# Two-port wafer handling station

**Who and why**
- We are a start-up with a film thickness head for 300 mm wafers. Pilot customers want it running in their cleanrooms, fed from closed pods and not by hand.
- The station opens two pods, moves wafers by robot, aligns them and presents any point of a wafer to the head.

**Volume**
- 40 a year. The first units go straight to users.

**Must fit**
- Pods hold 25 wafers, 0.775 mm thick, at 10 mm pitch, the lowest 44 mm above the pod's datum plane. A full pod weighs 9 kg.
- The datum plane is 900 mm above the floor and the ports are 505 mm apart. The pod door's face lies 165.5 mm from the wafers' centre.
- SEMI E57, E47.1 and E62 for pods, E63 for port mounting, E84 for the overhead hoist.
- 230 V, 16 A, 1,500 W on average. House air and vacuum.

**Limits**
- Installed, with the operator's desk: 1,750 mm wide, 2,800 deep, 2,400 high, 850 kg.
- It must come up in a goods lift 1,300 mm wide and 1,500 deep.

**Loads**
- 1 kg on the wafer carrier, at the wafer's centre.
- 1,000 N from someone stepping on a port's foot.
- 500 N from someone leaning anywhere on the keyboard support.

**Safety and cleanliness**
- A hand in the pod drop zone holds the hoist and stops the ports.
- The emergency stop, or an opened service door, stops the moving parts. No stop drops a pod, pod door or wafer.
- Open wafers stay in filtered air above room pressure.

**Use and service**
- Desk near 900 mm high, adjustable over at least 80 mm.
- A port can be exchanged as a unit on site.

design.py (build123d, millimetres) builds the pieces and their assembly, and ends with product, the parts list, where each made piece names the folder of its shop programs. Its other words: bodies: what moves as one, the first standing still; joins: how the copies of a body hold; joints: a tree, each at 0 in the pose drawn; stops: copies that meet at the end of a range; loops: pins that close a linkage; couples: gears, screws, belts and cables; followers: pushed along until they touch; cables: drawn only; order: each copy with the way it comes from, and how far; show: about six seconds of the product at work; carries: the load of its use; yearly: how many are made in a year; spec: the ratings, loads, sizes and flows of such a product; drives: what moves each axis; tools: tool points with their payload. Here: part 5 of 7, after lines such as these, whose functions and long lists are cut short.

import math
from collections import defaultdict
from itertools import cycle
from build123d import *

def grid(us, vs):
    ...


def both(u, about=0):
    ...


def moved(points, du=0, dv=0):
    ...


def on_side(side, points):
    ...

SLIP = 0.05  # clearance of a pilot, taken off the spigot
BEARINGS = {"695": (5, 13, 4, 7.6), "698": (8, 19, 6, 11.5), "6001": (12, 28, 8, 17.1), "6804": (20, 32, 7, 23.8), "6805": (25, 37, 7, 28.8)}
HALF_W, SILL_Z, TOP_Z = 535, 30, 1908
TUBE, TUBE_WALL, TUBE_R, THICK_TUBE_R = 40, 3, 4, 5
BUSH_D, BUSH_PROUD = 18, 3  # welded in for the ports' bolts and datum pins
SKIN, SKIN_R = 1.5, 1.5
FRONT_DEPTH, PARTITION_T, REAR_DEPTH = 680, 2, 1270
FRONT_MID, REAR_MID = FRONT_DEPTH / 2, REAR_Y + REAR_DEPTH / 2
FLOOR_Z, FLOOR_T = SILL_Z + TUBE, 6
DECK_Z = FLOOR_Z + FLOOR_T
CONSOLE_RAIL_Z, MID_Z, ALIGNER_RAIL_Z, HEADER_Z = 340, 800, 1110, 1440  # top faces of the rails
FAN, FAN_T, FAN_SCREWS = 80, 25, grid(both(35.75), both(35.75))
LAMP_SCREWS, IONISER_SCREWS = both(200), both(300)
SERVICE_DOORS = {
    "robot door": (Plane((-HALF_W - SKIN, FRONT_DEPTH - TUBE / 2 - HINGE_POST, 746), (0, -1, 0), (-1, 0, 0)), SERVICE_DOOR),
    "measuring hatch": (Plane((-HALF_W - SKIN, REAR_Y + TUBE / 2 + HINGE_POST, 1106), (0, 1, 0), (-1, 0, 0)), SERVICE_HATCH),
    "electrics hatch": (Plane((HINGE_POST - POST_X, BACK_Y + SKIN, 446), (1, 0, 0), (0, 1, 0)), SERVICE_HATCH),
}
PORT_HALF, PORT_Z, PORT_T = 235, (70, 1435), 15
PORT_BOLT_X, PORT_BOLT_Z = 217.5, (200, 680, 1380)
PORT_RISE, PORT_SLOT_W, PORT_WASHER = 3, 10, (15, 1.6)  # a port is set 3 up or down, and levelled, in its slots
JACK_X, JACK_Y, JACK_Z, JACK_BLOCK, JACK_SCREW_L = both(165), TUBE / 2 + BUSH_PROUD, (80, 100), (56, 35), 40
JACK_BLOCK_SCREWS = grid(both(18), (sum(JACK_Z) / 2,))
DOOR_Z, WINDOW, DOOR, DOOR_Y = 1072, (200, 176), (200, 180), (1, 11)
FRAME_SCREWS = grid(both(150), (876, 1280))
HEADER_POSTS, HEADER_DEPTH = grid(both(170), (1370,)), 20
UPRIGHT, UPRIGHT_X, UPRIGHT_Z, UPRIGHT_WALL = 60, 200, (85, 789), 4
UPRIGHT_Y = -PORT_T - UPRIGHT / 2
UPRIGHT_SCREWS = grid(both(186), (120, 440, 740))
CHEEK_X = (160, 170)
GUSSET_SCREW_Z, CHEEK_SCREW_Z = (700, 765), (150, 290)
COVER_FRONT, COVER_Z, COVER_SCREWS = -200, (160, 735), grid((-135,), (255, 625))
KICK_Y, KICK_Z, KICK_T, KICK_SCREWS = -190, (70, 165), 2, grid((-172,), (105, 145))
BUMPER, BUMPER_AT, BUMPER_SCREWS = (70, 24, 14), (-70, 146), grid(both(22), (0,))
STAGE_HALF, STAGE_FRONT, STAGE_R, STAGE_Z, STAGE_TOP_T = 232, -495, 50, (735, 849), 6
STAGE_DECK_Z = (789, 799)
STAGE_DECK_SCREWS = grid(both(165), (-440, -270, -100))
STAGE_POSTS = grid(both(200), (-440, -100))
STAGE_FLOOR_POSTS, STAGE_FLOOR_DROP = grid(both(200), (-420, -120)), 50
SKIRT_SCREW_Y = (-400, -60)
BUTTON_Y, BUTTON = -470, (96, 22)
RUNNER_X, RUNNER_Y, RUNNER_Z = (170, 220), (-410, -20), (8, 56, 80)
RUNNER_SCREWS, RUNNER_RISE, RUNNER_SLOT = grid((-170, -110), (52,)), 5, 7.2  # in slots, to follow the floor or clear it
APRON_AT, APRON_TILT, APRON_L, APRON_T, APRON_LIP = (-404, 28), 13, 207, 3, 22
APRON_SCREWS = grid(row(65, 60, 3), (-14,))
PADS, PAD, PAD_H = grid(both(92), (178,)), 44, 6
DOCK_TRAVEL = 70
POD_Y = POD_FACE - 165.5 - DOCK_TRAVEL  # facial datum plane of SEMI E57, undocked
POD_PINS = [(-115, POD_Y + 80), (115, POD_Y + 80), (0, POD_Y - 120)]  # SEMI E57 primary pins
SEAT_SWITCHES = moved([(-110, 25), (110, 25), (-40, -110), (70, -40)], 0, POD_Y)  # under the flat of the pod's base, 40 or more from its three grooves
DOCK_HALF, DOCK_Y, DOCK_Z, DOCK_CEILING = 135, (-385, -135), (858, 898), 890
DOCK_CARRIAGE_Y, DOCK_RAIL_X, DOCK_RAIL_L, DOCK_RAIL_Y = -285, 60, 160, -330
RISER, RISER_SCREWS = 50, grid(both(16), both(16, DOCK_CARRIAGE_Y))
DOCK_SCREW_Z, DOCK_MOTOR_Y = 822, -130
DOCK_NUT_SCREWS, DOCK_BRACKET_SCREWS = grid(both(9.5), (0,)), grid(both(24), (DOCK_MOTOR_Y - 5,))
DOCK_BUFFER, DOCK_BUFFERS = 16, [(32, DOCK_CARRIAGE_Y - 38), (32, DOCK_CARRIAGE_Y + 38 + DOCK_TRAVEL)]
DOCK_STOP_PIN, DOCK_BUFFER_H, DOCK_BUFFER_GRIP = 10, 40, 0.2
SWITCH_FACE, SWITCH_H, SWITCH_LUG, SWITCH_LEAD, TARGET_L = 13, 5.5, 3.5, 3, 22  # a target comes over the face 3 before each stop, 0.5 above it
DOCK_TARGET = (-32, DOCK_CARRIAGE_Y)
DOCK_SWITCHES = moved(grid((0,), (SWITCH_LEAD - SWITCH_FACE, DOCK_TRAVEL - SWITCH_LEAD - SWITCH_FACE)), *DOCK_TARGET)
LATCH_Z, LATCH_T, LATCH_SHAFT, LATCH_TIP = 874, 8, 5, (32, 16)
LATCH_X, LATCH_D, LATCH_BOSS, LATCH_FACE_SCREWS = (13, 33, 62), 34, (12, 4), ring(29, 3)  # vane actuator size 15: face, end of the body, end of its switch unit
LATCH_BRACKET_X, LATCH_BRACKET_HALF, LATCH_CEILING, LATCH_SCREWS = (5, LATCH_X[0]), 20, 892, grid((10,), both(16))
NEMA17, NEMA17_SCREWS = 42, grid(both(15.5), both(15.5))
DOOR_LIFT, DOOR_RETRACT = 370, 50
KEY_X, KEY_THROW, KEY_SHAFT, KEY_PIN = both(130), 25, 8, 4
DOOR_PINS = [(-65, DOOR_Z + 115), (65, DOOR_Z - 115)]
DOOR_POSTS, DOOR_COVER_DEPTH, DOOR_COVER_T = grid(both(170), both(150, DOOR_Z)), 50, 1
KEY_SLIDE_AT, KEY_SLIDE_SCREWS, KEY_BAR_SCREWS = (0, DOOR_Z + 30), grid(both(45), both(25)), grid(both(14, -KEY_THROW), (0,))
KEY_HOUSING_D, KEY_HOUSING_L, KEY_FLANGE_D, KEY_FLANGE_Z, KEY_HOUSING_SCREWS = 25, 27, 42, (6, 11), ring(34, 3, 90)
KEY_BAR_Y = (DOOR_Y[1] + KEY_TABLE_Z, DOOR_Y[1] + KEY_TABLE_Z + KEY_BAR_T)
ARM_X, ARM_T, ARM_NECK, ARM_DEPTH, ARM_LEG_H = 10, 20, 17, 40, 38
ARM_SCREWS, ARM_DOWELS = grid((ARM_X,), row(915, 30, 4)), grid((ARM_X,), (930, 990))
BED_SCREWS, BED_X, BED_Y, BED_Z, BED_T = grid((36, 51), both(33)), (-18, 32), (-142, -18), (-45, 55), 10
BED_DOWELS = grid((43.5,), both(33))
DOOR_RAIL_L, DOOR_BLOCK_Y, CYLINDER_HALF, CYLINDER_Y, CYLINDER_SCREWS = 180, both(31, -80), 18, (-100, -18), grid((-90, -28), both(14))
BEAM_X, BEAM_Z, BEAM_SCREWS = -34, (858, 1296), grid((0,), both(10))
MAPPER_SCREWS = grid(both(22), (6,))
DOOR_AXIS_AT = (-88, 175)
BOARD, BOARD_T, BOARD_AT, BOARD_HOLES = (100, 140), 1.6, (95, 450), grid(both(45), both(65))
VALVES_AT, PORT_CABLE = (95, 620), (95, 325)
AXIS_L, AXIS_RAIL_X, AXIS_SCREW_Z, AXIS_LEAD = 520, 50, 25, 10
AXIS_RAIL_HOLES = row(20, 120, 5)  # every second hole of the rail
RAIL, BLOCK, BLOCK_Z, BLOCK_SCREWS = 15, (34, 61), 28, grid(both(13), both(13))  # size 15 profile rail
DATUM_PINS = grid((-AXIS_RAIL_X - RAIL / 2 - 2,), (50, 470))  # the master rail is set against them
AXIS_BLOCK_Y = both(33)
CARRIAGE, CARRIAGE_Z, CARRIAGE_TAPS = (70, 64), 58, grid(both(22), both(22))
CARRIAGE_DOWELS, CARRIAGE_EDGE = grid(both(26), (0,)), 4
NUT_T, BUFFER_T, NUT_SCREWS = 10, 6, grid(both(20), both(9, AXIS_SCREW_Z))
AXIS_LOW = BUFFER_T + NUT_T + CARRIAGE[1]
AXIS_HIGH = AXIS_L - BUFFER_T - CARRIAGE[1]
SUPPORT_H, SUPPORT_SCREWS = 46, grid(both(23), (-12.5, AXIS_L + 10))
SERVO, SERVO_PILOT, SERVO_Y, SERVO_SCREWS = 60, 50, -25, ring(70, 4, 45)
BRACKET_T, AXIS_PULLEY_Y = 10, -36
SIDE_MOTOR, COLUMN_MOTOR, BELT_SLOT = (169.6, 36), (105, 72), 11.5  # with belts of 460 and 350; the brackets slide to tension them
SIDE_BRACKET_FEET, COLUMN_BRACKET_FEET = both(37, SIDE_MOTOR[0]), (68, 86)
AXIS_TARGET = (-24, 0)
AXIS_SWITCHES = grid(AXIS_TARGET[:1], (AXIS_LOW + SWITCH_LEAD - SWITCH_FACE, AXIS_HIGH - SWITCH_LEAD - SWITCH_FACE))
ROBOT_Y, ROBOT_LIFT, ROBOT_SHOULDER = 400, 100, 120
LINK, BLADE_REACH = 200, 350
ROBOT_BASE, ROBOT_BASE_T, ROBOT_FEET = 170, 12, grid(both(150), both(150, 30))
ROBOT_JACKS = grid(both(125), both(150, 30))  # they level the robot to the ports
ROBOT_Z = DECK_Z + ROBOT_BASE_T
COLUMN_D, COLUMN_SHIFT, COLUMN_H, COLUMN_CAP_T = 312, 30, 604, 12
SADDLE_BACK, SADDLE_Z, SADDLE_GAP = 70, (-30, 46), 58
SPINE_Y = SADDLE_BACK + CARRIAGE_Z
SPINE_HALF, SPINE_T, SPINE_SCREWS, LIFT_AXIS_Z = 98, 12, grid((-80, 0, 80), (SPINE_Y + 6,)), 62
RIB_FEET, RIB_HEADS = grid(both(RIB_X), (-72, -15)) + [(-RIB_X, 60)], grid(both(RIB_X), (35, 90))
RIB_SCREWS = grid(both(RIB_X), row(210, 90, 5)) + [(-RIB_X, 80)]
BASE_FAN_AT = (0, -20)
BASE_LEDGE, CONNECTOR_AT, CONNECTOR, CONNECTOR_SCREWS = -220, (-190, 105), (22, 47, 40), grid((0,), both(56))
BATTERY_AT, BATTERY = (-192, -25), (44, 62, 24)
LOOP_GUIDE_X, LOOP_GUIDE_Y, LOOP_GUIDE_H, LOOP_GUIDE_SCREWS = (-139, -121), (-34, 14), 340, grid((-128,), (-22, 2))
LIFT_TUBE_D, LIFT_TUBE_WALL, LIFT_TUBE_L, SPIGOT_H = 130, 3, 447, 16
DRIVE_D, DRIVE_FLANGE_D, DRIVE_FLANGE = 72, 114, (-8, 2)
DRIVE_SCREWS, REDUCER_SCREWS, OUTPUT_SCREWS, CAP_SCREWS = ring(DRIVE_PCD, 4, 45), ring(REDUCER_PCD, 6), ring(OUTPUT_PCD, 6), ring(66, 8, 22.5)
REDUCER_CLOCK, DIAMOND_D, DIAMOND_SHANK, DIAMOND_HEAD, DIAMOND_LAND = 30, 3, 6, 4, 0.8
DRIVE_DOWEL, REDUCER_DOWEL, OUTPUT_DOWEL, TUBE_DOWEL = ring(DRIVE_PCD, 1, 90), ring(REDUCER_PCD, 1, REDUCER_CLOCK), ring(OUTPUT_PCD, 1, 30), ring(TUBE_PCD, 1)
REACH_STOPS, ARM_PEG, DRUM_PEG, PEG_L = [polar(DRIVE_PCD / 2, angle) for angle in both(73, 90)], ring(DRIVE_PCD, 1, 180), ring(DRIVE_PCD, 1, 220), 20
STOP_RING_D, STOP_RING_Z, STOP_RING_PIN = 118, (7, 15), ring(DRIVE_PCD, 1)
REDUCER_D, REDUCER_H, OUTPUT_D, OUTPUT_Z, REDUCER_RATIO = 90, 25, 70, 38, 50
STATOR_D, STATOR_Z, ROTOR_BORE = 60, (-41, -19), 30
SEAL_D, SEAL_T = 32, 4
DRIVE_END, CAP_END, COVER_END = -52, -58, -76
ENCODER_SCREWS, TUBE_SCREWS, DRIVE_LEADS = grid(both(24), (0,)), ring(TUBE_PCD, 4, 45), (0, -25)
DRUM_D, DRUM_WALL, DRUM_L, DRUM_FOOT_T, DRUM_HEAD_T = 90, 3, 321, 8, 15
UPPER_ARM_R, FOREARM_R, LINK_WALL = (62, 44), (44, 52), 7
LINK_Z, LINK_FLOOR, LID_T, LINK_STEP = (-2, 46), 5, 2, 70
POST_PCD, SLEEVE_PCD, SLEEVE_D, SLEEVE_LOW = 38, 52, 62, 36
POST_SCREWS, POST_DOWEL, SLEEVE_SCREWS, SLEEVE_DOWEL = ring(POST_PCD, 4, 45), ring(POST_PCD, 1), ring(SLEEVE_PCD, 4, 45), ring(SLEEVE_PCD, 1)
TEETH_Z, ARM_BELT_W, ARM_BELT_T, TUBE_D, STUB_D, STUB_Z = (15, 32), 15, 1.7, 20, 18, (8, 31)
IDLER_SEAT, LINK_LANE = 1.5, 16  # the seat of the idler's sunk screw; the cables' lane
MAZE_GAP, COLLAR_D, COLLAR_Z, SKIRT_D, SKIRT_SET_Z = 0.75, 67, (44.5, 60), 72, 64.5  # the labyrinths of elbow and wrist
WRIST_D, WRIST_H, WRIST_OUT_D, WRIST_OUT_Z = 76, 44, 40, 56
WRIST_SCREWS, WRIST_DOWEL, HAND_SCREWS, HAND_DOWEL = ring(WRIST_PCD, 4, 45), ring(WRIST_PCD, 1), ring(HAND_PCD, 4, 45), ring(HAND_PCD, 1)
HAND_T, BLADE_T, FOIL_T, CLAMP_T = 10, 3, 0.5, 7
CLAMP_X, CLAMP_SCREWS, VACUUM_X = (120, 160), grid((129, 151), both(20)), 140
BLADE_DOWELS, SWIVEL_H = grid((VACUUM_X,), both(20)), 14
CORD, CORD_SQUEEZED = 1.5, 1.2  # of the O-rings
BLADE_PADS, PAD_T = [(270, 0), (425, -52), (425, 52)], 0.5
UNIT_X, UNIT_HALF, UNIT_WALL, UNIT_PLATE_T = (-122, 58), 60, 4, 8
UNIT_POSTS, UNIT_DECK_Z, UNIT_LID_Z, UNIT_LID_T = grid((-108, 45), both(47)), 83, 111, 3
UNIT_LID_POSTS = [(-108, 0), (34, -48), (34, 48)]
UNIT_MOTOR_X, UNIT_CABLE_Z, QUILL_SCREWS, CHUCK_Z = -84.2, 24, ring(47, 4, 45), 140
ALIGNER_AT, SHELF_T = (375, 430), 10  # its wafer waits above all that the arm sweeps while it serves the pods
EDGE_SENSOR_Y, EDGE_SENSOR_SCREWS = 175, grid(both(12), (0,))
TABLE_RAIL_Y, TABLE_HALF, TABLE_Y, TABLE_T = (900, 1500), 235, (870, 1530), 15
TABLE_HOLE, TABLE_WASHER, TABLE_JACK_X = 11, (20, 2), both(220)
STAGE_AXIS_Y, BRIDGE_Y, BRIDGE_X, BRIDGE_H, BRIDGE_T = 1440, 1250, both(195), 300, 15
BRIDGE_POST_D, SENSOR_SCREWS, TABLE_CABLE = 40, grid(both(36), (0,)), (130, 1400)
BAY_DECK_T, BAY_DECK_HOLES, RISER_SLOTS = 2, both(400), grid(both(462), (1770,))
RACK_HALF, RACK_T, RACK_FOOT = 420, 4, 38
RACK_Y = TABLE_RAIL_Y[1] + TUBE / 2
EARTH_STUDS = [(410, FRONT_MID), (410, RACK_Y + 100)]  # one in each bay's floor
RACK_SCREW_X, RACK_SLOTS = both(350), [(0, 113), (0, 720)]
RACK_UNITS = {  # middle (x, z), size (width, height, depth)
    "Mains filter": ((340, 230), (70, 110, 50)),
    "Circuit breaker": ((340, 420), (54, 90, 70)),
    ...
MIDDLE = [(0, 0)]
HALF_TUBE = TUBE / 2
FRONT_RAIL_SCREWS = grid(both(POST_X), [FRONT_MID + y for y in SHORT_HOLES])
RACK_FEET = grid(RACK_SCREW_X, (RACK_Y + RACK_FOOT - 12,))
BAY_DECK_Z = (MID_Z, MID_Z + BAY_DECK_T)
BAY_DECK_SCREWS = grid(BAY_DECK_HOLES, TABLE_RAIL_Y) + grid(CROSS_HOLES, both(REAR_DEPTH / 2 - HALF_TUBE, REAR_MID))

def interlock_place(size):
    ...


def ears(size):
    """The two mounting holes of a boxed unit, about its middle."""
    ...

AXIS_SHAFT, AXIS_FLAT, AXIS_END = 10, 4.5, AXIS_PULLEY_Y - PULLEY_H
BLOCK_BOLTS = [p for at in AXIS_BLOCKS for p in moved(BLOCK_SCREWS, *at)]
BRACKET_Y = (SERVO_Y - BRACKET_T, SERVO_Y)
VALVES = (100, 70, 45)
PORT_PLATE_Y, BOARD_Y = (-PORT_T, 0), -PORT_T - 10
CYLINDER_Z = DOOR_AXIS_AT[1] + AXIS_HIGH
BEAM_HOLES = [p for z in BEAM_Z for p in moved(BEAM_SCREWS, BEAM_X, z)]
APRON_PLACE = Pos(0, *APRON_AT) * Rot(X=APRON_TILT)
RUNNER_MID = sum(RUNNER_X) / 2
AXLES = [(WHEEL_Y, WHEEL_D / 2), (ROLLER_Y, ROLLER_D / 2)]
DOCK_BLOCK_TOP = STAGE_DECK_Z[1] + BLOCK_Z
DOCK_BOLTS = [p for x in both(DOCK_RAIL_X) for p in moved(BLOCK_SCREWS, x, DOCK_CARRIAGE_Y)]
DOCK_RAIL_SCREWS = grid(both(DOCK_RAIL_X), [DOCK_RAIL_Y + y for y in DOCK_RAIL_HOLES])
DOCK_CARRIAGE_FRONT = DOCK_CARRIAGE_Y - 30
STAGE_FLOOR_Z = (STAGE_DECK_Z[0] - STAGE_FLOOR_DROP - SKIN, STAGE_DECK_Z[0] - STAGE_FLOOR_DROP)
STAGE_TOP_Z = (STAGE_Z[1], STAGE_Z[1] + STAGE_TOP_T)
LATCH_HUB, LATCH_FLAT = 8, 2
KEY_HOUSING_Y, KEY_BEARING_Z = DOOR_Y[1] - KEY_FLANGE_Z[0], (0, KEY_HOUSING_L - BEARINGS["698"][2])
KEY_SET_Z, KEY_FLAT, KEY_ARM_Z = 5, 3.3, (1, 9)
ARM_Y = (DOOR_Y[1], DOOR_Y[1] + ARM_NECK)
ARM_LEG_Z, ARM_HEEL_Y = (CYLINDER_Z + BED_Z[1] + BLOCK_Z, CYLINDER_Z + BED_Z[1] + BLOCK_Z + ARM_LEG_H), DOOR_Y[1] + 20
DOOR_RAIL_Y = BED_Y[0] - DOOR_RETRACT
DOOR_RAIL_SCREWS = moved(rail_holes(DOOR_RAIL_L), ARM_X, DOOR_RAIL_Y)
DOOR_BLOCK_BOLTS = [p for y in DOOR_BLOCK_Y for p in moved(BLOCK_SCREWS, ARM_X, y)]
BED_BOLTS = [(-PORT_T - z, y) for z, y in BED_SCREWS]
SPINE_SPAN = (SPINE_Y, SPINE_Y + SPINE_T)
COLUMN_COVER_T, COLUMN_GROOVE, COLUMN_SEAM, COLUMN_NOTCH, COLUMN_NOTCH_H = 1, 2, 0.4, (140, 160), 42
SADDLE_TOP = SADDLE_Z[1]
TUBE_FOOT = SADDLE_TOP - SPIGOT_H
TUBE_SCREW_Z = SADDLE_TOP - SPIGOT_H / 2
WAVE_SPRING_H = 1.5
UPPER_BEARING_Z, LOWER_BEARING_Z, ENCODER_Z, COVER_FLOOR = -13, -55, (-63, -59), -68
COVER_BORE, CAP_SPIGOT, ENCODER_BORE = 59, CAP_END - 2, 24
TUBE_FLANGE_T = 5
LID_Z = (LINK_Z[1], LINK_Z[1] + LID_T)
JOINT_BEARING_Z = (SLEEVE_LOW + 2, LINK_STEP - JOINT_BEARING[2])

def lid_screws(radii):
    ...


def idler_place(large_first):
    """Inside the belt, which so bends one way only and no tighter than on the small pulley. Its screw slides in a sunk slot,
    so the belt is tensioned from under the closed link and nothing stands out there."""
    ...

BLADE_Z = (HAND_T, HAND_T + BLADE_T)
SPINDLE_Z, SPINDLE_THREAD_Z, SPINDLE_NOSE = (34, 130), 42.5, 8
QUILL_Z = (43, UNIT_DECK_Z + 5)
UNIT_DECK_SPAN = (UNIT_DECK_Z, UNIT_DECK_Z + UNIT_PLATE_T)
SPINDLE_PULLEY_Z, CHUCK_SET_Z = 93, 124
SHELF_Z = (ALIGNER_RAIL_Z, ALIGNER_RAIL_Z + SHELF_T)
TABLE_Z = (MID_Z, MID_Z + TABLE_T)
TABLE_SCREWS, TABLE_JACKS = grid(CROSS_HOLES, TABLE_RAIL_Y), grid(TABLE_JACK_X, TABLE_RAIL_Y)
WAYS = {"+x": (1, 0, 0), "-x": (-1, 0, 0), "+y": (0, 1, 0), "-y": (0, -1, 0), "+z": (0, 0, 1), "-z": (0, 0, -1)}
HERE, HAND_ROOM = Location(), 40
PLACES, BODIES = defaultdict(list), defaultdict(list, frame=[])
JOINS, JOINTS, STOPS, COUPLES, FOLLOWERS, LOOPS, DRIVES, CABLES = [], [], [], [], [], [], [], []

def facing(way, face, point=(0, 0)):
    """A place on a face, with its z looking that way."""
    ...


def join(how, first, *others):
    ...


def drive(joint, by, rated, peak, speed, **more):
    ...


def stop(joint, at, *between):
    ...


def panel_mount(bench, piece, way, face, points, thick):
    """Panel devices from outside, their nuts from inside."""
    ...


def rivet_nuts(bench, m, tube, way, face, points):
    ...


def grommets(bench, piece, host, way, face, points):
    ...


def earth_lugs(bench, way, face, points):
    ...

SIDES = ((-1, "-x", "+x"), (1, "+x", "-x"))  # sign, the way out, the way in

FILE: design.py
def build_electrics(machine):
    panel, face = machine.aside("electrical panel"), RACK_Y + RACK_T
    grommets(panel, "Slot grommet", panel.put("Electrical panel"), "+y", face, RACK_SLOTS)
    panel.step([panel.copy(name, facing("+y", face, at)) for name, (at, _) in RACK_UNITS.items()], "+y")
    panel.screws("Cap", 4, 8, "+y", face + 3, [p for at, size in RACK_UNITS.values() for p in moved(ears(size), *at)])
    machine.fit(panel, "+y", 20)
    machine.then(("+z", TOP_Z))
    machine.screws("Cap", 5, 20, "+y", face, grid(RACK_SCREW_X, (MID_Z - HALF_TUBE,)))
    machine.screws("Cap", 5, 10, "+z", DECK_Z + RACK_T, RACK_FEET)
    earth_lugs(machine, "+z", DECK_Z, EARTH_STUDS)
    deck = machine.put("Bay deck", way="+y", travel=REAR_DEPTH)
    machine.skin_screws("+z", BAY_DECK_Z[1], BAY_DECK_SCREWS)
    join("press", deck, *machine.put_each("Slot grommet", [Pos(*p, BAY_DECK_Z[1]) * Rot(Z=90) for p in RISER_SLOTS], travel=9))


def fit_switches(bench, face, points):
    bench.stand("Limit switch", "+z", face, points)
    bench.screws("Button", 3, 10, "+z", face + SWITCH_LUG, points)


def fit_carriage(bench, piece, underside, target, pins=None):
    """A carriage with the steel target for its limit switches, and the dowels for what it carries."""
    unit = bench.aside(f"{bench.body} carriage")
    carriage = unit.put(piece)
    if pins:
        unit.dowels(host=carriage, **pins)
    unit.stand("Switch target", "-z", underside, [target])
    bench.fit(unit, "+z")
    return carriage


def build_axis(axis, host, name, position, plate_t, lifts_robot=False, pins=None):
    """A ball screw axis on its plate, the carriage drawn at position. Returns the carriage's bench and the motor."""
    motor_at, feet = (COLUMN_MOTOR, COLUMN_BRACKET_FEET) if lifts_robot else (SIDE_MOTOR, SIDE_BRACKET_FEET)
    kind, screw_body, motor_body = "Lift" if lifts_robot else "Axis", f"{name} screw", f"{name} motor"
    carriage = axis.on(Pos(0, position), name)
    parked = [sum(AXIS_RAIL_HOLES[k:k + 2]) / 2 for k in ((0, 1) if lifts_robot else (2, 3))]
    axis.dowels(4, 12, host, "+z", 0, DATUM_PINS, 3)
    for x in both(AXIS_RAIL_X):
        blocks = [carriage.copy("Rail block", Pos(x, y)) for y in AXIS_BLOCK_Y]
        axis.step([axis.copy("Rail", Pos(x)), *blocks], "+z")
        axis.screws("Cap", 4, 20, "+z", 10, grid((x,), AXIS_RAIL_HOLES))
        axis.slide_aside({block_name: to - position - y for block_name, y, to in zip(blocks, AXIS_BLOCK_Y, parked)})
    screw, nut = axis.copy("Ball screw", facing("+y", 0, (0, AXIS_SCREW_Z)) * Rot(Z=-90), screw_body), carriage.copy("Ball nut", Pos(0, -CARRIAGE[1]))
    buffers = [axis.copy("Screw buffer", Pos(0, y)) for y in (0, AXIS_L - BUFFER_T)]
    axis.step([screw, nut, axis.copy("Fixed support"), axis.copy("Free support"), *buffers], "+z")
    axis.screws("Cap", 6, 35, "+z", 26, SUPPORT_SCREWS)
    fit_switches(axis, 0, AXIS_SWITCHES)
    plate = fit_carriage(carriage, "Carriage", BLOCK_Z, AXIS_TARGET, pins)
    carriage.screws("Cap", 4, 20, "+z", 42, BLOCK_BOLTS)
    carriage.screws("Cap", 5, 20, "-y", -CARRIAGE[1] - NUT_T, NUT_SCREWS)
    axis.put("Lift motor bracket" if lifts_robot else "Motor bracket")
    feet = grid(feet, (sum(BRACKET_Y) / 2,))
    axis.stand("Washer M5", "-z", -plate_t, feet)
    axis.screws("Cap", 5, 20 if lifts_robot else 25, "-z", -plate_t - 1, feet)
    flange = facing("-y", SERVO_Y, motor_at) * Rot(Z=90)
    motor = axis.step([axis.copy(f"{kind} motor", flange), axis.copy(f"{kind} motor shaft", flange, motor_body)], "+y", 40)
    axis.screws("Cap", 5, 18, "-y", BRACKET_Y[0], moved(SERVO_SCREWS, *motor_at))
    pulleys = []
    for centre, body in ((motor_at, motor_body), ((0, AXIS_SCREW_Z), screw_body)):
        shaft = axis.on(facing("-y", AXIS_PULLEY_Y, centre) * Rot(Z=90), body)
        pulleys.append(shaft.put("Axis pulley", travel=24))
        shaft.screws("Set", 4, 8, "+x", AXIS_FLAT + 8, [(0, 5.5)])
        axis.joint(body, "hinge", axis.body, body, (centre[0], AXIS_PULLEY_Y, centre[1]), "+y")
    lean = math.degrees(math.atan2(motor_at[1] - AXIS_SCREW_Z, motor_at[0]))
    belt = axis.belt(f"{kind} belt", facing("-y", AXIS_PULLEY_Y - 16, (0, AXIS_SCREW_Z)) * Rot(Z=lean))
    span = (AXIS_LOW - position, AXIS_HIGH - position)
    axis.joint(name, "slide", axis.body, name, (0, position, BLOCK_Z), "+y", span)
    stop(name, span[0], nut, buffers[0])
    stop(name, span[1], plate, buffers[1])
    COUPLES.append({"follows": screw_body, "drive": name, "ratio": -360 / AXIS_LEAD, "between": [screw, nut], "unit": True})
    COUPLES.append({"follows": motor_body, "drive": screw_body, "between": pulleys, "belt": belt})
    return carriage, motor


def build_spindle_unit(carrier, name):
    turning, motor_body = name, f"{name} motor"
    carrier.put("Unit base")
    carrier.screws("Cap", 6, 18, "+z", UNIT_PLATE_T, CARRIAGE_TAPS)
    carrier.stand("Spacer 75", "+z", UNIT_PLATE_T, UNIT_POSTS)
    deck = carrier.aside(f"{name} deck")
    spindle = deck.on(body=turning)
    quill = deck.put("Quill")
    upper = deck.bearing("6001", Pos(Z=QUILL_Z[1] - BEARINGS["6001"][2]), "+z", turning, deck.body)
    spindle.put("Bearing spacer", way="-z")
    lower = deck.bearing("6001", Pos(Z=QUILL_Z[0]), "-z", turning, deck.body)
    spindle.put("Spindle")
    join("press", quill, upper[1], lower[1])
    spindle.stand("Spindle nut", "-z", QUILL_Z[0], MIDDLE)
    spindle.stand("Rotary union", "-z", SPINDLE_Z[0], MIDDLE)
    deck.put("Unit deck")
    deck.screws("Cap", 4, 12, "-z", UNIT_DECK_Z - 6, QUILL_SCREWS)
    flange = Pos(UNIT_MOTOR_X, 0, UNIT_DECK_Z) * Rot(Z=180)
    motor = deck.step([deck.copy("Spindle motor", flange), deck.copy("Spindle motor shaft", flange, motor_body)], "-z")
    deck.screws("Cap", 3, 8, "+z", UNIT_DECK_Z + 4, moved(NEMA17_SCREWS, UNIT_MOTOR_X))
    pinion_bench = deck.on(Pos(UNIT_MOTOR_X, 0, SPINDLE_PULLEY_Z) * Rot(Z=180), motor_body)
    pinion = pinion_bench.put("Spindle pinion")
    pinion_bench.screws("Set", 3, 4, "+x", 6, [(0, 13)])
    pulley = spindle.put("Spindle pulley", Pos(Z=SPINDLE_PULLEY_Z))
    spindle.screws("Set", 4, 6, "+x", 11.5, [(0, SPINDLE_PULLEY_Z + 13)])
    belt = deck.belt("Spindle belt", Pos(UNIT_MOTOR_X, 0, SPINDLE_PULLEY_Z + 4.5))
    carrier.fit(deck, "+z")
    carrier.screws("Cap", 5, 10, "+z", UNIT_DECK_Z + 2.5, UNIT_POSTS)
    carrier.stand("Spacer 20", "+z", UNIT_DECK_SPAN[1], UNIT_LID_POSTS)
    grommets(carrier, "Grommet", carrier.put("Unit case", Pos(sum(UNIT_X) / 2)), "-x", UNIT_X[0], [(0, UNIT_CABLE_Z)])
    carrier.put("Unit lid")
    carrier.screws("Button", 5, 10, "+z", UNIT_LID_Z + UNIT_LID_T, UNIT_LID_POSTS)
    chuck = carrier.on(body=turning)
    chuck.put("Chuck seal", Pos(Z=SPINDLE_Z[1] + 1))
    chuck.put("Chuck")
    chuck.screws("Set", 4, 10, "+x", 15.5, [(0, CHUCK_SET_Z)])
    carrier.joint(name, "hinge", carrier.body, turning, (0, 0, UNIT_DECK_Z), "+z")
    carrier.joint(motor_body, "hinge", carrier.body, motor_body, (UNIT_MOTOR_X, 0, UNIT_DECK_Z), "+z")
    COUPLES.append({"follows": motor_body, "drive": name, "between": [pinion, pulley], "belt": belt})
    drive(name, motor, 1.5, 3, 360)


def build_aligner(machine):
    aligner = machine.aside("aligner unit")
    aligner.put("Aligner shelf")
    unit = aligner.on(Pos(*ALIGNER_AT, SHELF_Z[1]))
    build_spindle_unit(unit.on(Rot(Z=180)), "aligner")
    unit.put("Edge sensor", Pos(0, EDGE_SENSOR_Y))
    unit.screws("Cap", 5, 20, "-z", -SHELF_T, moved(EDGE_SENSOR_SCREWS, 0, EDGE_SENSOR_Y))
    machine.fit(aligner, "+z", 10)
    machine.then(("+x", 300))
    machine.screws("Cap", 5, 25, "+z", SHELF_Z[1], on_side(1, FRONT_RAIL_SCREWS))


STAGE_AXIS = Pos(0, STAGE_AXIS_Y, TABLE_Z[1]) * Rot(Z=180)


def build_measuring_stage(machine):
    stage = machine.aside("measuring stage")
    carriage, motor = build_axis(stage.on(STAGE_AXIS), stage.put("Measuring table"), "measuring slide", AXIS_HIGH, TABLE_T)
    drive("measuring slide", motor, 180, 500, 100, brake=True)
    build_spindle_unit(carriage.on(Pos(Z=CARRIAGE_Z) * Rot(Z=90)), "measuring chuck")
    posts, beam = grid(BRIDGE_X, (BRIDGE_Y,)), stage.on(Pos(0, BRIDGE_Y, TABLE_Z[1] + BRIDGE_H))
    stage.stand("Bridge post", "+z", TABLE_Z[1], posts)
    stage.screws("Cap", 8, 30, "-z", TABLE_Z[0], posts)
    beam.put("Bridge beam")
    beam.screws("Cap", 8, 30, "+z", BRIDGE_T, grid(BRIDGE_X, (0,)))
    beam.put("Sensor head", Pos(Z=BRIDGE_T))
    beam.screws("Cap", 5, 16, "+z", BRIDGE_T + 6, SENSOR_SCREWS)
    machine.fit(stage, "+z")
    machine.screws("Set", 8, 16, "+z", TABLE_Z[0] + 16, TABLE_JACKS)
    machine.stand("Table washer", "+z", TABLE_Z[1], TABLE_SCREWS)
    machine.screws("Cap", 5, 35, "+z", TABLE_Z[1] + TABLE_WASHER[1], TABLE_SCREWS)


def build_rotary_drive(seat, joint, output, output_turn=0, stops=()):
    """Frameless motor, encoder and reducer in their housing, built aside and lowered onto the seat. Returns stator and rotor."""
    unit, rotor_body = seat.aside(f"{joint} drive"), f"{joint} rotor"
    rotor_bench = unit.on(body=rotor_body)
    housing = unit.put("Drive housing")
    join("press", housing, unit.put("Diamond pin", Pos(*REDUCER_DOWEL[0]) * Rot(Z=REDUCER_CLOCK)))
    upper = unit.bearing("6805", Pos(Z=UPPER_BEARING_Z), "-z", rotor_body, unit.body)
    stator = unit.put("Stator", way="-z")
    shaft = rotor_bench.put("Rotor shaft", way="-z")
    rotor = rotor_bench.put("Rotor", way="-z")
    lower = unit.bearing("6805", Pos(Z=LOWER_BEARING_Z), "-z", rotor_body, unit.body)
    unit.put("Wave spring", Pos(Z=LOWER_BEARING_Z - WAVE_SPRING_H), "-z")
    cap = unit.put("Drive end cap", way="-z")
    join("press", cap, *unit.stand("Cap sleeve", "-z", CAP_SPIGOT, [DRIVE_LEADS], 13))
    code_ring = rotor_bench.put("Encoder ring", way="-z")
    cover = unit.aside(f"{joint} encoder")
    shell = cover.put("Encoder cover")
    grommets(cover, "Lead sleeve", shell, "-z", COVER_END, [DRIVE_LEADS])
    join("press", shell, *cover.stand("Diamond pin", "-z", COVER_END, TUBE_DOWEL))
    cover.put("Encoder board")
    cover.screws("Cap", 2.5, 8, "+z", COVER_FLOOR + 2, ENCODER_SCREWS)
    unit.fit(cover, "-z")
    unit.screws("Cap", 3, 30, "-z", COVER_END, CAP_SCREWS)
    join("press", housing, unit.put("Shaft seal", Pos(Z=-SEAL_T)))
    if stops:  # before the reducer, which leaves a socket no room
        unit.stand("Stop peg", "+z", DRIVE_FLANGE[1], stops)
    wave, gear = rotor_bench.put("Wave generator"), unit.aside(f"{joint} reducer")
    flange = gear.on(Rot(Z=output_turn), output)
    _, flexspline = gear.step([gear.copy("Circular spline"), flange.copy("Flexspline")], "+z")
    join("press", flexspline, *flange.stand("Shaft seal", "-z", REDUCER_H + SEAL_T, MIDDLE))
    unit.fit(gear, "+z")
    unit.screws("Cap", 3, 30, "+z", REDUCER_H, REDUCER_SCREWS)
    unit.put("Centre tube", way="-z")
    unit.screws("Cap", 3, 12, "-z", COVER_END - TUBE_FLANGE_T, TUBE_SCREWS)
    join("glue", housing, stator)
    join("glue", shaft, rotor, code_ring, wave)
    join("press", shaft, upper[0], lower[0])
    seat.fit(unit, "+z")
    seat.screws("Cap", 5, 20, "+z", DRIVE_FLANGE[1], DRIVE_SCREWS)
    seat.joint(rotor_body, "hinge", seat.body, rotor_body, (0, 0, STATOR_Z[1]), "+z")
    COUPLES.append({"follows": rotor_body, "drive": joint, "ratio": -REDUCER_RATIO, "between": [wave, flexspline], "unit": True})
    return stator, rotor


def build_link_end(link, post, pulley, near_pulley, large_first, lid, radii, outer_body, outer_turn):
    """Post, belt, hub and lid of a link, each from above; the idler then takes up the belt's slack."""
    end = link.on(Pos(LINK))
    end.put(post)
    end.screws("Cap", 4, 12, "+z", 10, POST_SCREWS)
    belt = link.put("Arm belt", Pos(0 if large_first else LINK, 0, sum(TEETH_Z) / 2) * Rot(Z=0 if large_first else 180))
    hub = end.aside(f"{outer_body} sleeve", Rot(Z=outer_turn), outer_body)
    sleeve_name = hub.put("Joint sleeve")
    for z, way in zip(JOINT_BEARING_Z, ("-z", "+z")):
        join("press", sleeve_name, hub.bearing("7004", Pos(Z=z), way, link.body, outer_body)[1])
    pulley = hub.put(pulley, way="-z")
    hub.screws("Sunk", 4, 12, "-z", TEETH_Z[1], SLEEVE_SCREWS)
    hub.dowels(4, 12, sleeve_name, "+z", LINK_STEP, SLEEVE_DOWEL, 4)
    end.fit(hub, "+z", 90)
    end.put("Lock nut", Pos(Z=LINK_STEP))
    link.stand("Belt idler", "+z", LINK_FLOOR, [idler_place(large_first)])
    link.screws("Button", 6, 16, "-z", IDLER_SEAT, [idler_place(large_first)], IDLER_SEAT - LINK_Z[0])
    cover = link.aside(f"{link.body} lid")
    join("glue", cover.put(lid), cover.put("Lid collar", Pos(LINK), "-z"))
    link.fit(cover, "+z")
    link.screws("Button", 3, 8, "+z", LID_Z[1], lid_screws(radii))
    skirt = end.on(body=outer_body)
    skirt.put("Joint skirt")
    skirt.screws("Set", 3, 4, "+x", (SLEEVE_D - SLIP) / 2 + 4, [(0, SKIRT_SET_Z)])
    # The near pulley stands still while the link carries the belt round it, so the far joint turns against the near one.
    return {"between": [pulley, near_pulley], "belt": belt, "ratio": 2 if large_first else 0.5}


ROBOT = Pos(0, ROBOT_Y, ROBOT_Z)
LIFT_AXIS = facing("-y", SPINE_Y, (0, LIFT_AXIS_Z))
SADDLE_AT = Pos(Z=LIFT_AXIS_Z + AXIS_LOW + ROBOT_LIFT)
TURN_SEAT = SADDLE_AT * Pos(Z=SADDLE_TOP - DRIVE_FLANGE[0])
DRUM_AT = TURN_SEAT * Pos(Z=OUTPUT_Z)
REACH_SEAT = DRUM_AT * Pos(Z=DRUM_FOOT_T + DRUM_L + DRUM_HEAD_T - DRIVE_FLANGE[0])
UPPER_ARM_AT = REACH_SEAT * Pos(Z=OUTPUT_Z) * Rot(Z=ROBOT_SHOULDER)
FOREARM_AT = UPPER_ARM_AT * Pos(LINK, 0, LINK_STEP) * Rot(Z=-2 * ROBOT_SHOULDER)
WRIST_AT = FOREARM_AT * Pos(LINK, 0, LINK_STEP) * Rot(Z=ROBOT_SHOULDER)
HAND_AT = WRIST_AT * Pos(Z=WRIST_OUT_Z)


def build_robot(machine):
    robot = machine.aside("robot", ROBOT)
    spine = robot.aside("robot spine")
    pins = dict(d=5, length=16, way="+z", face=CARRIAGE_Z, points=CARRIAGE_DOWELS, proud=7)
    _, motor = build_axis(spine.on(LIFT_AXIS), spine.put("Robot spine"), "lift", AXIS_LOW + ROBOT_LIFT, SPINE_T, True, pins)
    drive("lift", motor, 360, 1000, 300, brake=True)
    saddle = spine.on(SADDLE_AT, "lift")
    pinned = saddle.aside("pinned saddle")  # dowels are pressed on the bench, so that no force goes through a bearing or a reducer
    pinned.dowels(5, 16, pinned.put("Lift saddle"), "+z", SADDLE_TOP, DRIVE_DOWEL, 8)
    saddle.fit(pinned, "-y")
    saddle.screws("Cap", 6, 35, "-y", SADDLE_BACK - 20, CARRIAGE_TAPS)
    robot.put("Robot base")
    robot.screws("Set", 8, ROBOT_BASE_T, "+z", 0, ROBOT_JACKS)
    robot.put("Fan", Pos(*BASE_FAN_AT))
    robot.screws("Cap", 4, 16, "-z", -7, moved(FAN_SCREWS, *BASE_FAN_AT))
    robot.put("Loop guide", facing("-x", LOOP_GUIDE_X[1]))
    robot.screws("Cap", 4, 8, "+z", SKIN, LOOP_GUIDE_SCREWS)
    robot.step([robot.copy(piece, Pos(*CONNECTOR_AT)) for piece in ("Robot socket", "Robot plug")], "+z")
    robot.put("Encoder battery", Pos(*BATTERY_AT))
    robot.screws("Cap", 4, 12, "+z", 3, moved(CONNECTOR_SCREWS, *CONNECTOR_AT) + moved(ears(BATTERY), *BATTERY_AT))
    robot.fit(spine, "+z")
    robot.step([robot.copy("Column rib left"), robot.copy("Column rib right")], "+z")
    robot.screws("Cap", 6, 25, "+y", SPINE_SPAN[1], RIB_SCREWS)
    robot.screws("Cap", 6, 16, "-z", -5, SPINE_SCREWS + RIB_FEET)

    drive("turn", build_rotary_drive(robot.on(TURN_SEAT, "lift"), "turn", "turn"), 15, 48, 360)
    floating = robot.aside("turn stop", TURN_SEAT, "stop ring")
    floating.dowels(6, 20, floating.put("Stop ring"), "+z", STOP_RING_Z[1], STOP_RING_PIN, 8)
    robot.fit(floating, "+z")
    floating.joint("stop ring", "hinge", "lift", "stop ring", (0, 0, sum(STOP_RING_Z) / 2), "+z")
    drum = robot.aside("drum", DRUM_AT, "turn")
    tube, foot, head = drum.put("Drum tube", Pos(Z=DRUM_FOOT_T)), drum.put("Drum foot", way="-z"), drum.put("Drum head", Pos(Z=DRUM_FOOT_T + DRUM_L))
    join("weld", tube, foot, head)
    drum.dowels(4, 12, foot, "-z", 0, OUTPUT_DOWEL, 6)
    drum.dowels(5, 16, head, "+z", DRUM_FOOT_T + DRUM_L + DRUM_HEAD_T, DRIVE_DOWEL, 8)
    peg, = drum.stand("Stop peg", "-z", -2, DRUM_PEG)
    FOLLOWERS.append({"joint": "stop ring", "between": ["Dowel 6x20-1", peg], "pushed": True})
    robot.fit(drum, "+z")
    robot.on(DRUM_AT, "turn").screws("Cap", 4, 16, "+z", 7, OUTPUT_SCREWS)
    shoulder = robot.on(REACH_SEAT, "turn")
    # The upper arm's peg meets the drive's two 5 degrees past each end of the reach.
    drive("reach", build_rotary_drive(shoulder, "reach", "upper arm", ROBOT_SHOULDER, REACH_STOPS), 15, 48, 230)
    saddle = robot.on(SADDLE_AT, "lift")
    saddle.put("Lift tube", Pos(Z=TUBE_FOOT))
    for side, way, _ in SIDES:
        saddle.screws("Button", 4, 10, way, side * LIFT_TUBE_D / 2, [(0, TUBE_SCREW_Z)])
    robot.put("Column cover", Pos(0, COLUMN_SHIFT, -COLUMN_GROOVE))
    robot.put("Column cap", Pos(Z=COLUMN_H))
    robot.screws("Cap", 6, 16, "+z", COLUMN_H + 5, SPINE_SCREWS + RIB_HEADS)
    robot.joint("turn", "hinge", "lift", "turn", tuple(DRUM_AT.position), "+z", (-230, 150))

    upper = robot.on(UPPER_ARM_AT, "upper arm")
    shell = upper.aside("upper link")
    link = shell.put("Upper arm")
    join("press", link, shell.bearing("6804", HERE, "-z", "turn", "upper arm")[1])
    shell.dowels(4, 12, link, "-z", 0, OUTPUT_DOWEL, 7)
    shell.dowels(4, 12, link, "+z", LINK_FLOOR, moved(POST_DOWEL, LINK), 5)
    shell.stand("Stop peg", "-z", LINK_Z[0], ARM_PEG)
    upper.fit(shell, "+z")
    upper.screws("Cap", 4, 12, "+z", LINK_FLOOR, OUTPUT_SCREWS)
    shoulder_pulley = shoulder.put("Shoulder pulley", Pos(Z=OUTPUT_Z))
    join("clamp", shoulder_pulley, f"Centre tube-{len(PLACES['Centre tube'])}")
    stage = build_link_end(upper, "Elbow post", "Elbow pulley", shoulder_pulley, True, "Upper arm lid", UPPER_ARM_R, "forearm", -2 * ROBOT_SHOULDER)
    upper.joint("reach", "hinge", "turn", "upper arm", (0, 0, 0), "+z", (-ROBOT_SHOULDER, 180 - ROBOT_SHOULDER))
    upper.joint("elbow", "hinge", "upper arm", "forearm", (LINK, 0, LINK_STEP), "-z")
    COUPLES.append({"follows": "elbow", "drive": "reach", **stage})

    fore = robot.on(FOREARM_AT, "forearm")
    pinned = fore.aside("pinned forearm")
    pinned.dowels(4, 12, pinned.put("Forearm"), "+z", LINK_FLOOR, moved(POST_DOWEL, LINK), 5)
    fore.fit(pinned, "+z")
    fore.screws("Cap", 4, 12, "+z", LINK_FLOOR, SLEEVE_SCREWS)
    post_pulley = upper.put("Post pulley", Pos(LINK, 0, LINK_STEP))
    join("clamp", post_pulley, "Elbow post-1")
    stage = build_link_end(fore, "Wrist post", "Wrist pulley", post_pulley, False, "Forearm lid", FOREARM_R, "wrist housing", ROBOT_SHOULDER)
    fore.joint("wrist bearing", "hinge", "forearm", "wrist housing", (LINK, 0, LINK_STEP), "+z")
    COUPLES.append({"follows": "wrist bearing", "drive": "elbow", **stage})

    wrist = robot.on(WRIST_AT, "wrist housing")
    pinned = wrist.aside("pinned wrist housing")
    pinned.dowels(3, 10, pinned.put("Wrist housing"), "+z", WRIST_H, WRIST_DOWEL, 4)
    wrist.fit(pinned, "+z")
    wrist.screws("Cap", 4, 12, "+z", LINK_FLOOR, SLEEVE_SCREWS)
    actuator = wrist.step([wrist.copy("Wrist actuator"), wrist.copy("Wrist output", body="hand")], "+z")
    drive("wrist", actuator, 2, 4.8, 360)
    wrist.screws("Cap", 3, 10, "+z", WRIST_H + 4, WRIST_SCREWS)
    wrist.joint("wrist", "hinge", "wrist housing", "hand", (0, 0, WRIST_H), "+z", (-180, 180))
    hand = robot.on(HAND_AT, "hand")
    pinned = hand.aside("pinned hand")
    palm = pinned.put("Hand")
    pinned.dowels(3, 10, palm, "-z", 0, HAND_DOWEL, 4)
    pinned.dowels(3, 10, palm, "+z", HAND_T, BLADE_DOWELS, BLADE_T - 0.5)
    hand.fit(pinned, "+z")
    hand.screws("Cap", 3, 12, "+z", 6, HAND_SCREWS)
    hand.stand("Hand swivel", "+z", HAND_T, MIDDLE)
    fork = hand.aside("blade")
    blade = fork.put("Blade")
    join("glue", blade, fork.put("Blade foil", way="-z"), *fork.stand("Blade pad", "+z", BLADE_Z[1], BLADE_PADS))
    hand.fit(fork, "+z")
    hand.put("Blade seal", Pos(VACUUM_X, 0, BLADE_Z[1] + CORD_SQUEEZED / 2))
    hand.put("Blade clamp")
    hand.screws("Cap", 3, 18, "+z", BLADE_Z[1] + CLAMP_T, CLAMP_SCREWS)
    hand.stand("Push fitting", "+z", BLADE_Z[1] + CLAMP_T, [(VACUUM_X, 0)])
    machine.fit(robot, "+z")
    for side, way, _ in SIDES:
        machine.on(ROBOT).screws("Cap", 6, 18, "+z", 0, on_side(side, ROBOT_FEET))
        machine.then((way, 420))
    wafer = machine.on(ROBOT * HAND_AT, "hand").put("Wafer", Pos(BLADE_REACH, 0, BLADE_Z[1] + PAD_T), travel=10)
    join("rests", wafer, *[f"Blade pad-{k + 1}" for k in range(len(BLADE_PADS))])


def build_port_base(port, side):
    base = port.aside(f"{side} base")
    apron = base.on(APRON_PLACE)
    apron.put("Apron")
    apron.stand("Tread pad", "+z", 0, PADS)
    apron.screws("Button", 5, 8, "-z", -APRON_T, PADS)
    for piece, s, out, inward in (("Runner left", -1, "-x", "+x"), ("Runner right", 1, "+x", "-x")):
        runner = base.put(piece, way=out)
        apron.screws("Button", 5, 12, inward, s * (RUNNER_X[0] - APRON_T), APRON_SCREWS)
        base.step([base.copy(wheel, facing(out, s * RUNNER_MID, p)) for wheel, p in zip(("Wheel", "Toe roller"), AXLES)], "-z")
        join("press", runner, *base.stand("Axle", out, s * RUNNER_X[0], AXLES))
    port.fit(base, "-z")
    kick = port.aside(f"{side} kick plate")
    kick.put("Kick plate")
    kick.stand("Bumper", "-y", KICK_Y, [BUMPER_AT])
    kick.screws("Button", 4, 10, "+y", KICK_Y + KICK_T, moved(BUMPER_SCREWS, *BUMPER_AT))
    port.fit(kick, "+z", 20)
    for s, _, inward in SIDES:
        port.screws("Cap", 6, 20, inward, s * CHEEK_X[0], RUNNER_SCREWS)
        port.screws("Button", 4, 10, inward, s * (CHEEK_X[0] - KICK_T), KICK_SCREWS)

def build_dock(port, side):
    name, screw_body, latch_body, top = f"{side} dock", f"{side} dock screw", f"{side} latch", STAGE_DECK_Z[1]
    stage = port.aside(f"{side} stage")
    dock = stage.on(body=name)
    deck = stage.put("Stage deck")
    pins = stage.dowels(DOCK_STOP_PIN, 50, deck, "+z", top, DOCK_BUFFERS, DOCK_BUFFER_H)
    for x in both(DOCK_RAIL_X):
        _, slider = stage.step([stage.copy("Dock rail", Pos(x, DOCK_RAIL_Y, top)), dock.copy("Dock block", Pos(x, DOCK_CARRIAGE_Y, top))], "+z")
        stage.screws("Cap", 4, 20, "+z", top + 10, [p for p in DOCK_RAIL_SCREWS if p[0] == x])
        stage.slide_aside({slider: DOCK_TRAVEL / 2})
    stage.put("Dock motor bracket")
    stage.screws("Cap", 5, 20, "-z", STAGE_DECK_Z[0], DOCK_BRACKET_SCREWS)
    flange = facing("-y", DOCK_MOTOR_Y, (0, DOCK_SCREW_Z))
    motor, screw = stage.copy("Dock motor", flange), stage.copy("Dock screw", flange, screw_body)
    nut = dock.copy("Dock nut", facing("-y", DOCK_CARRIAGE_FRONT, (0, DOCK_SCREW_Z)))
    stage.step([motor, screw, nut], "+z")
    stage.screws("Cap", 3, 14, "-y", DOCK_MOTOR_Y - 10, moved(NEMA17_SCREWS, 0, DOCK_SCREW_Z))
    fit_switches(stage, top, DOCK_SWITCHES)
    carriage = fit_carriage(dock, "Dock carriage", DOCK_BLOCK_TOP, DOCK_TARGET)
    dock.screws("Cap", 4, 16, "+z", DOCK_BLOCK_TOP + 10, DOCK_BOLTS)
    dock.screws("Cap", 3, 10, "-y", DOCK_CARRIAGE_FRONT - 4, moved(DOCK_NUT_SCREWS, 0, DOCK_SCREW_Z))
    buffers = stage.stand("Dock buffer", "+z", top, DOCK_BUFFERS, DOCK_BUFFER_H + 1)
    for pin, buffer in zip(pins, buffers):
        join("press", pin, buffer)
    stage.stand("Spacer 50", "+z", top, STAGE_POSTS)
    stage.stand("Spacer 50", "-z", STAGE_DECK_Z[0], STAGE_FLOOR_POSTS)
    port.fit(stage, "+z")
    port.screws("Cap", 5, 20, "+z", top, STAGE_DECK_SCREWS)
    port.put("Stage floor", way="-y")
    port.screws("Button", 5, 10, "-z", STAGE_FLOOR_Z[0], STAGE_FLOOR_POSTS)
    port.put("Stage skirt", way="-y")
    for s, way, _ in SIDES:
        port.screws("Button", 4, 10, way, s * STAGE_HALF, grid(SKIRT_SCREW_Y, (sum(STAGE_DECK_Z) / 2,)))
    cover = port.aside(f"{side} stage top")
    lid = cover.put("Stage top")
    grommets(cover, "Lead grommet", lid, "-z", STAGE_TOP_Z[0], [(0, BUTTON_Y)])
    port.fit(cover, "+z", 50)
    port.screws("Sunk", 5, 16, "+z", STAGE_TOP_Z[1], STAGE_POSTS)
    join("glue", lid, port.put("Load button", Pos(0, BUTTON_Y, STAGE_TOP_Z[1])))
    seat = port.aside(f"{side} dock plate", body=name)
    seat.put("Dock plate")
    seat.stand("Pod pin", "+z", DOCK_Z[1], POD_PINS)
    seat.put_each("Seat switch", [Pos(*p, DOCK_CEILING) for p in SEAT_SWITCHES], "-z")
    under = seat.on(Pos(0, POD_Y, LATCH_Z))
    unit = under.aside(f"{side} latch unit")
    join("press", unit.put("Latch bracket"), unit.bearing("695", facing("+x", LATCH_BRACKET_X[0]), "-x", latch_body, name)[1])
    actuator = unit.step([unit.copy("Latch actuator"), unit.copy("Latch shaft", body=latch_body)], "+x")
    unit.screws("Sunk", 3, 14, "-x", LATCH_BRACKET_X[0], LATCH_FACE_SCREWS)
    latch = unit.on(body=latch_body)
    latch.put("Pod latch", way="-x", travel=12)
    latch.screws("Set", 3, 6, "-z", -LATCH_FLAT - 6, MIDDLE)
    under.fit(unit, "-z")
    seat.screws("Sunk", 3, 14, "+z", DOCK_Z[1], moved(LATCH_SCREWS, 0, POD_Y))
    port.fit(seat, "+z")
    port.on(body=name).screws("Sunk", 5, 16, "+z", DOCK_Z[1], RISER_SCREWS)
    port.joint(name, "slide", "frame", name, (0, DOCK_CARRIAGE_Y, DOCK_BLOCK_TOP), "+y", (0, DOCK_TRAVEL))
    port.joint(screw_body, "hinge", "frame", screw_body, (0, DOCK_MOTOR_Y, DOCK_SCREW_Z), "+y")
    under.joint(latch_body, "hinge", name, latch_body, (LATCH_X[0], 0, 0), "+x", (0, 90))
    stop(name, 0, carriage, buffers[0])
    stop(name, DOCK_TRAVEL, carriage, buffers[1])
    COUPLES.append({"follows": screw_body, "drive": name, "ratio": -360 / 4, "between": [screw, nut], "unit": True})
    drive(name, (motor, screw), 120, 200, 50)
    drive(latch_body, actuator, 0.7, 0.7, 90)


def build_door(port, side):
    name, bar_body = f"{side} door", f"{side} keys"
    door = port.aside(f"{side} door unit", body=name)
    plate = door.put("Door plate")
    for cup, pin in zip(door.stand("Suction cup", "-y", DOOR_Y[0], DOOR_PINS), door.stand("Door pin", "-y", DOOR_Y[0], DOOR_PINS)):
        join("press", pin, cup)
    door.stand("Door fitting", "+y", DOOR_Y[1], DOOR_PINS)
    for k, x in enumerate(KEY_X):
        key_body = f"{side} key {k + 1}"
        seat = door.on(facing("+y", KEY_HOUSING_Y, (x, DOOR_Z)))
        key, cartridge = seat.on(body=key_body), seat.aside(f"{key_body} bearings")
        housing = cartridge.put("Key housing")
        for z, way in zip(KEY_BEARING_Z, ("-z", "+z")):
            join("press", housing, cartridge.bearing("698", Pos(Z=z), way, key_body, name)[1])
        seat.fit(cartridge, "+z")
        seat.screws("Cap", 3, 10, "+z", KEY_FLANGE_Z[1], KEY_HOUSING_SCREWS)
        key.put("Door key", way="-z", travel=45)
        lever = key.on(Pos(Z=KEY_HOUSING_L))
        join("press", lever.put("Key lever"), lever.put("Key pin", Pos(-KEY_THROW, -KEY_THROW, KEY_ARM_Z[0])))
        lever.screws("Set", 4, 6, "+x", KEY_FLAT + 6, [(0, KEY_SET_Z)])
        key.joint(key_body, "hinge", name, key_body, (0, 0, KEY_HOUSING_L / 2), "+z")
        LOOPS.append({"between": [bar_body, key_body], "type": "slot", "at": key.point(-KEY_THROW, -KEY_THROW, sum(KEY_BAR_Y) / 2 - KEY_HOUSING_Y), "axis": [0, 1, 0], "along": [0, 0, 1]})
    slide = door.on(facing("+y", DOOR_Y[1], KEY_SLIDE_AT))
    cylinder = slide.step([slide.copy("Key cylinder"), slide.copy("Key table", body=bar_body)], "+z")
    slide.screws("Cap", 4, 12, "+z", 7, KEY_SLIDE_SCREWS)
    bar = door.on(body=bar_body)
    bar.put("Key bar", way="+y")
    bar.screws("Button", 4, 8, "+y", KEY_BAR_Y[1], moved(KEY_BAR_SCREWS, *KEY_SLIDE_AT))
    door.dowels(4, 12, plate, "+y", DOOR_Y[1], ARM_DOWELS, 6)
    door.put("Door arm", way="+y")
    door.screws("Cap", 5, 22, "+y", ARM_Y[1], ARM_SCREWS)
    door.put("Mapper", Pos(Z=DOOR_Z + DOOR[1]))
    door.screws("Cap", 3, 12, "+z", DOOR_Z + DOOR[1] + 5, MAPPER_SCREWS)
    door.stand("Spacer 50", "+y", DOOR_Y[1], DOOR_POSTS)
    door.put("Door cover", facing("+y", DOOR_Y[1], (0, DOOR_Z)), "+y")
    door.screws("Button", 5, 10, "+y", DOOR_Y[1] + DOOR_COVER_DEPTH + DOOR_COVER_T, DOOR_POSTS)
    port.fit(door, "+y", 220)
    port.on(body=name).screws("Cap", 5, 45, "+z", ARM_LEG_Z[1], DOOR_RAIL_SCREWS)
    port.on(body=name).screws("Cap", 5, 30, "+y", ARM_HEEL_Y, [(ARM_X, CYLINDER_Z)])
    port.step([port.copy(piece, facing("+y", 0, (BEAM_X, z))) for piece, z in zip(("Protrusion sensor", "Reflector"), BEAM_Z)], "+y")
    port.screws("Cap", 3, 12, "+y", 4, BEAM_HOLES)
    slide.joint(bar_body, "slide", name, bar_body, (-KEY_THROW, 0, 10), "+x", (0, 2 * KEY_THROW))
    stop(bar_body, 0, *cylinder)
    stop(bar_body, 2 * KEY_THROW, *cylinder)
    drive(bar_body, cylinder, 85, 113, 50)  # at 5 bar: 1.1 to 2 N m a key; a key that binds stalls it at 4 N m or less, 94 MPa in its neck


DOOR_AXIS = facing("-y", -PORT_T, DOOR_AXIS_AT)


def build_port(machine, side, x):
    port = machine.aside(f"{side} port", Pos(x, -BUSH_PROUD))
    lift, door = f"{side} door lift", f"{side} door"
    plate = port.put("Port plate")
    pins = dict(d=4, length=12, way="+x", face=CARRIAGE[0], points=[(y, z) for z, y in BED_DOWELS], proud=5)
    _, motor = build_axis(port.on(DOOR_AXIS), plate, lift, AXIS_HIGH, PORT_T, pins=pins)
    JOINTS[-1]["after"] = {door: DOOR_RETRACT}
    drive(lift, motor, 180, 500, 150, brake=True)
    carried = port.on(Pos(Z=CYLINDER_Z), lift)
    bed = carried.aside(f"{side} door bed")
    bed.put("Door bed")
    guide = bed.on(Pos(ARM_X, 0, BED_Z[1] + BLOCK_Z) * Rot(Y=180))
    guide.step([guide.copy("Door rail", Pos(0, DOOR_RAIL_Y), door), *[guide.copy("Door block", Pos(0, y)) for y in DOOR_BLOCK_Y]], "-z")
    bed.screws("Cap", 4, 16, "-z", BED_Z[1] - BED_T, DOOR_BLOCK_BOLTS)
    carried.fit(bed, "+x", 5.5)
    carried.then(("-y", 150))
    carried.screws("Cap", 5, 20, "+x", BED_X[0] + BED_T, BED_BOLTS)
    cylinder = carried.step([carried.copy("Retract cylinder", Pos(ARM_X)), carried.copy("Retract rods", Pos(ARM_X), door)], "-y")
    carried.screws("Cap", 4, 45, "+x", ARM_X + CYLINDER_HALF, CYLINDER_SCREWS)
    guide.joint(door, "slide", lift, door, (0, sum(DOOR_BLOCK_Y) / 2, RAIL / 2), "+y", (0, DOOR_RETRACT))
    stop(door, 0, *cylinder)
    stop(door, DOOR_RETRACT, *cylinder)
    drive(door, cylinder, 115, 155, 50)
    build_door(port, side)
    spacers = moved(BOARD_HOLES, *BOARD_AT)
    port.stand("Board spacer", "-y", -PORT_T, spacers)
    port.stand("Port board", "-y", BOARD_Y, [BOARD_AT])
    port.screws("Cap", 3, 6, "-y", BOARD_Y - BOARD_T, spacers)
    port.stand("Valve block", "-y", -PORT_T, [VALVES_AT])
    port.screws("Cap", 4, 12, "-y", -PORT_T - 3, moved(ears(VALVES), *VALVES_AT))
    for (s, _, inward), hand in zip(SIDES, ("left", "right")):
        leg = port.aside(f"{side} port's {hand} upright")
        upright = leg.put(f"Upright {hand}", Pos(s * UPRIGHT_X, UPRIGHT_Y))
        rivet_nuts(leg, 5, upright, "+y", -PORT_T, on_side(s, UPRIGHT_SCREWS))
        rivet_nuts(leg, 6, upright, inward, s * CHEEK_X[1], grid((UPRIGHT_Y,), GUSSET_SCREW_Z + CHEEK_SCREW_Z))
        port.fit(leg, "-y")
    port.screws("Cap", 5, 30, "+y", 0, UPRIGHT_SCREWS)
    for piece, heights in (("Stage gusset", GUSSET_SCREW_Z), ("Base cheek", CHEEK_SCREW_Z)):
        port.put_each(piece, [Pos(x) for x in both(sum(CHEEK_X) / 2)], "-y")
        for s, _, inward in SIDES:
            port.screws("Sunk", 6, 25, inward, s * CHEEK_X[0], grid((UPRIGHT_Y,), heights))
    build_port_base(port, side)
    build_dock(port, side)
    port.put("Window frame", way="+z")
    port.screws("Cap", 5, 25, "+y", 0, FRAME_SCREWS)
    port.put("Lower cover", way="-y")
    for s, way, _ in SIDES:
        port.screws("Button", 5, 10, way, s * (CHEEK_X[1] + SKIN), COVER_SCREWS)
    port.stand("Spacer 20", "-y", -PORT_T, HEADER_POSTS)
    port.put_each("Jack block", [Pos(at) for at in JACK_X], "+y")
    port.screws("Cap", 6, 45, "+y", JACK_BLOCK[1], [p for at in JACK_X for p in moved(JACK_BLOCK_SCREWS, at)])
    port.screws("Set", 8, JACK_SCREW_L, "+z", FLOOR_Z + JACK_SCREW_L, grid(JACK_X, (JACK_Y,)))
    port.stand("Nut M8", "+z", JACK_Z[1], grid(JACK_X, (JACK_Y,)))
    join("glue", plate, port.put("Port gasket", way="+y"))
    machine.fit(port, "-y")
    port = machine.on(port.at)
    for heights, seat in ((PORT_BOLT_Z[:2], -PORT_T - UPRIGHT_WALL), (PORT_BOLT_Z[2:], -PORT_T)):
        port.stand("Port washer", "-y", seat, grid(both(PORT_BOLT_X), heights), UPRIGHT)
        port.screws("Cap", 8, 30, "-y", seat - PORT_WASHER[1], grid(both(PORT_BOLT_X), heights))
    port.put("Header cover", facing("-y", -PORT_T), "-y")
    port.screws("Button", 5, 10, "-y", -PORT_T - HEADER_DEPTH - SKIN, HEADER_POSTS)


def build_clean_air(machine):
    machine.put("Fan filter unit", Pos(0, FRONT_MID, HEADER_Z), "+x", travel=2 * HALF_W)
    for side, way, _ in SIDES:
        machine.screws("Cap", 5, 18, "+z", HEADER_Z + 3, on_side(side, FRONT_RAIL_SCREWS))
        machine.then((way, 40))
    from_the_side = ("-z", 60), ("+x", 900)
    for piece, way, face, screws in (("Ioniser", "+y", TUBE, IONISER_SCREWS), ("Lamp", "-y", FRONT_DEPTH - TUBE, LAMP_SCREWS)):
        machine.stand(piece, way, face, [(0, HEADER_Z - HALF_TUBE)], 10)
        machine.then(*from_the_side)
        machine.screws("Cap", 5, 18, way, face + 3 * sum(WAYS[way]), grid(screws, (HEADER_Z - HALF_TUBE,)))
        machine.then(*from_the_side)


def fit_interlock(bench, door):
    plane, size = SERVICE_DOORS[door]
    panel_mount(bench.on(plane.location), "Interlock", "+z", 0, [interlock_place(size)], SKIN)
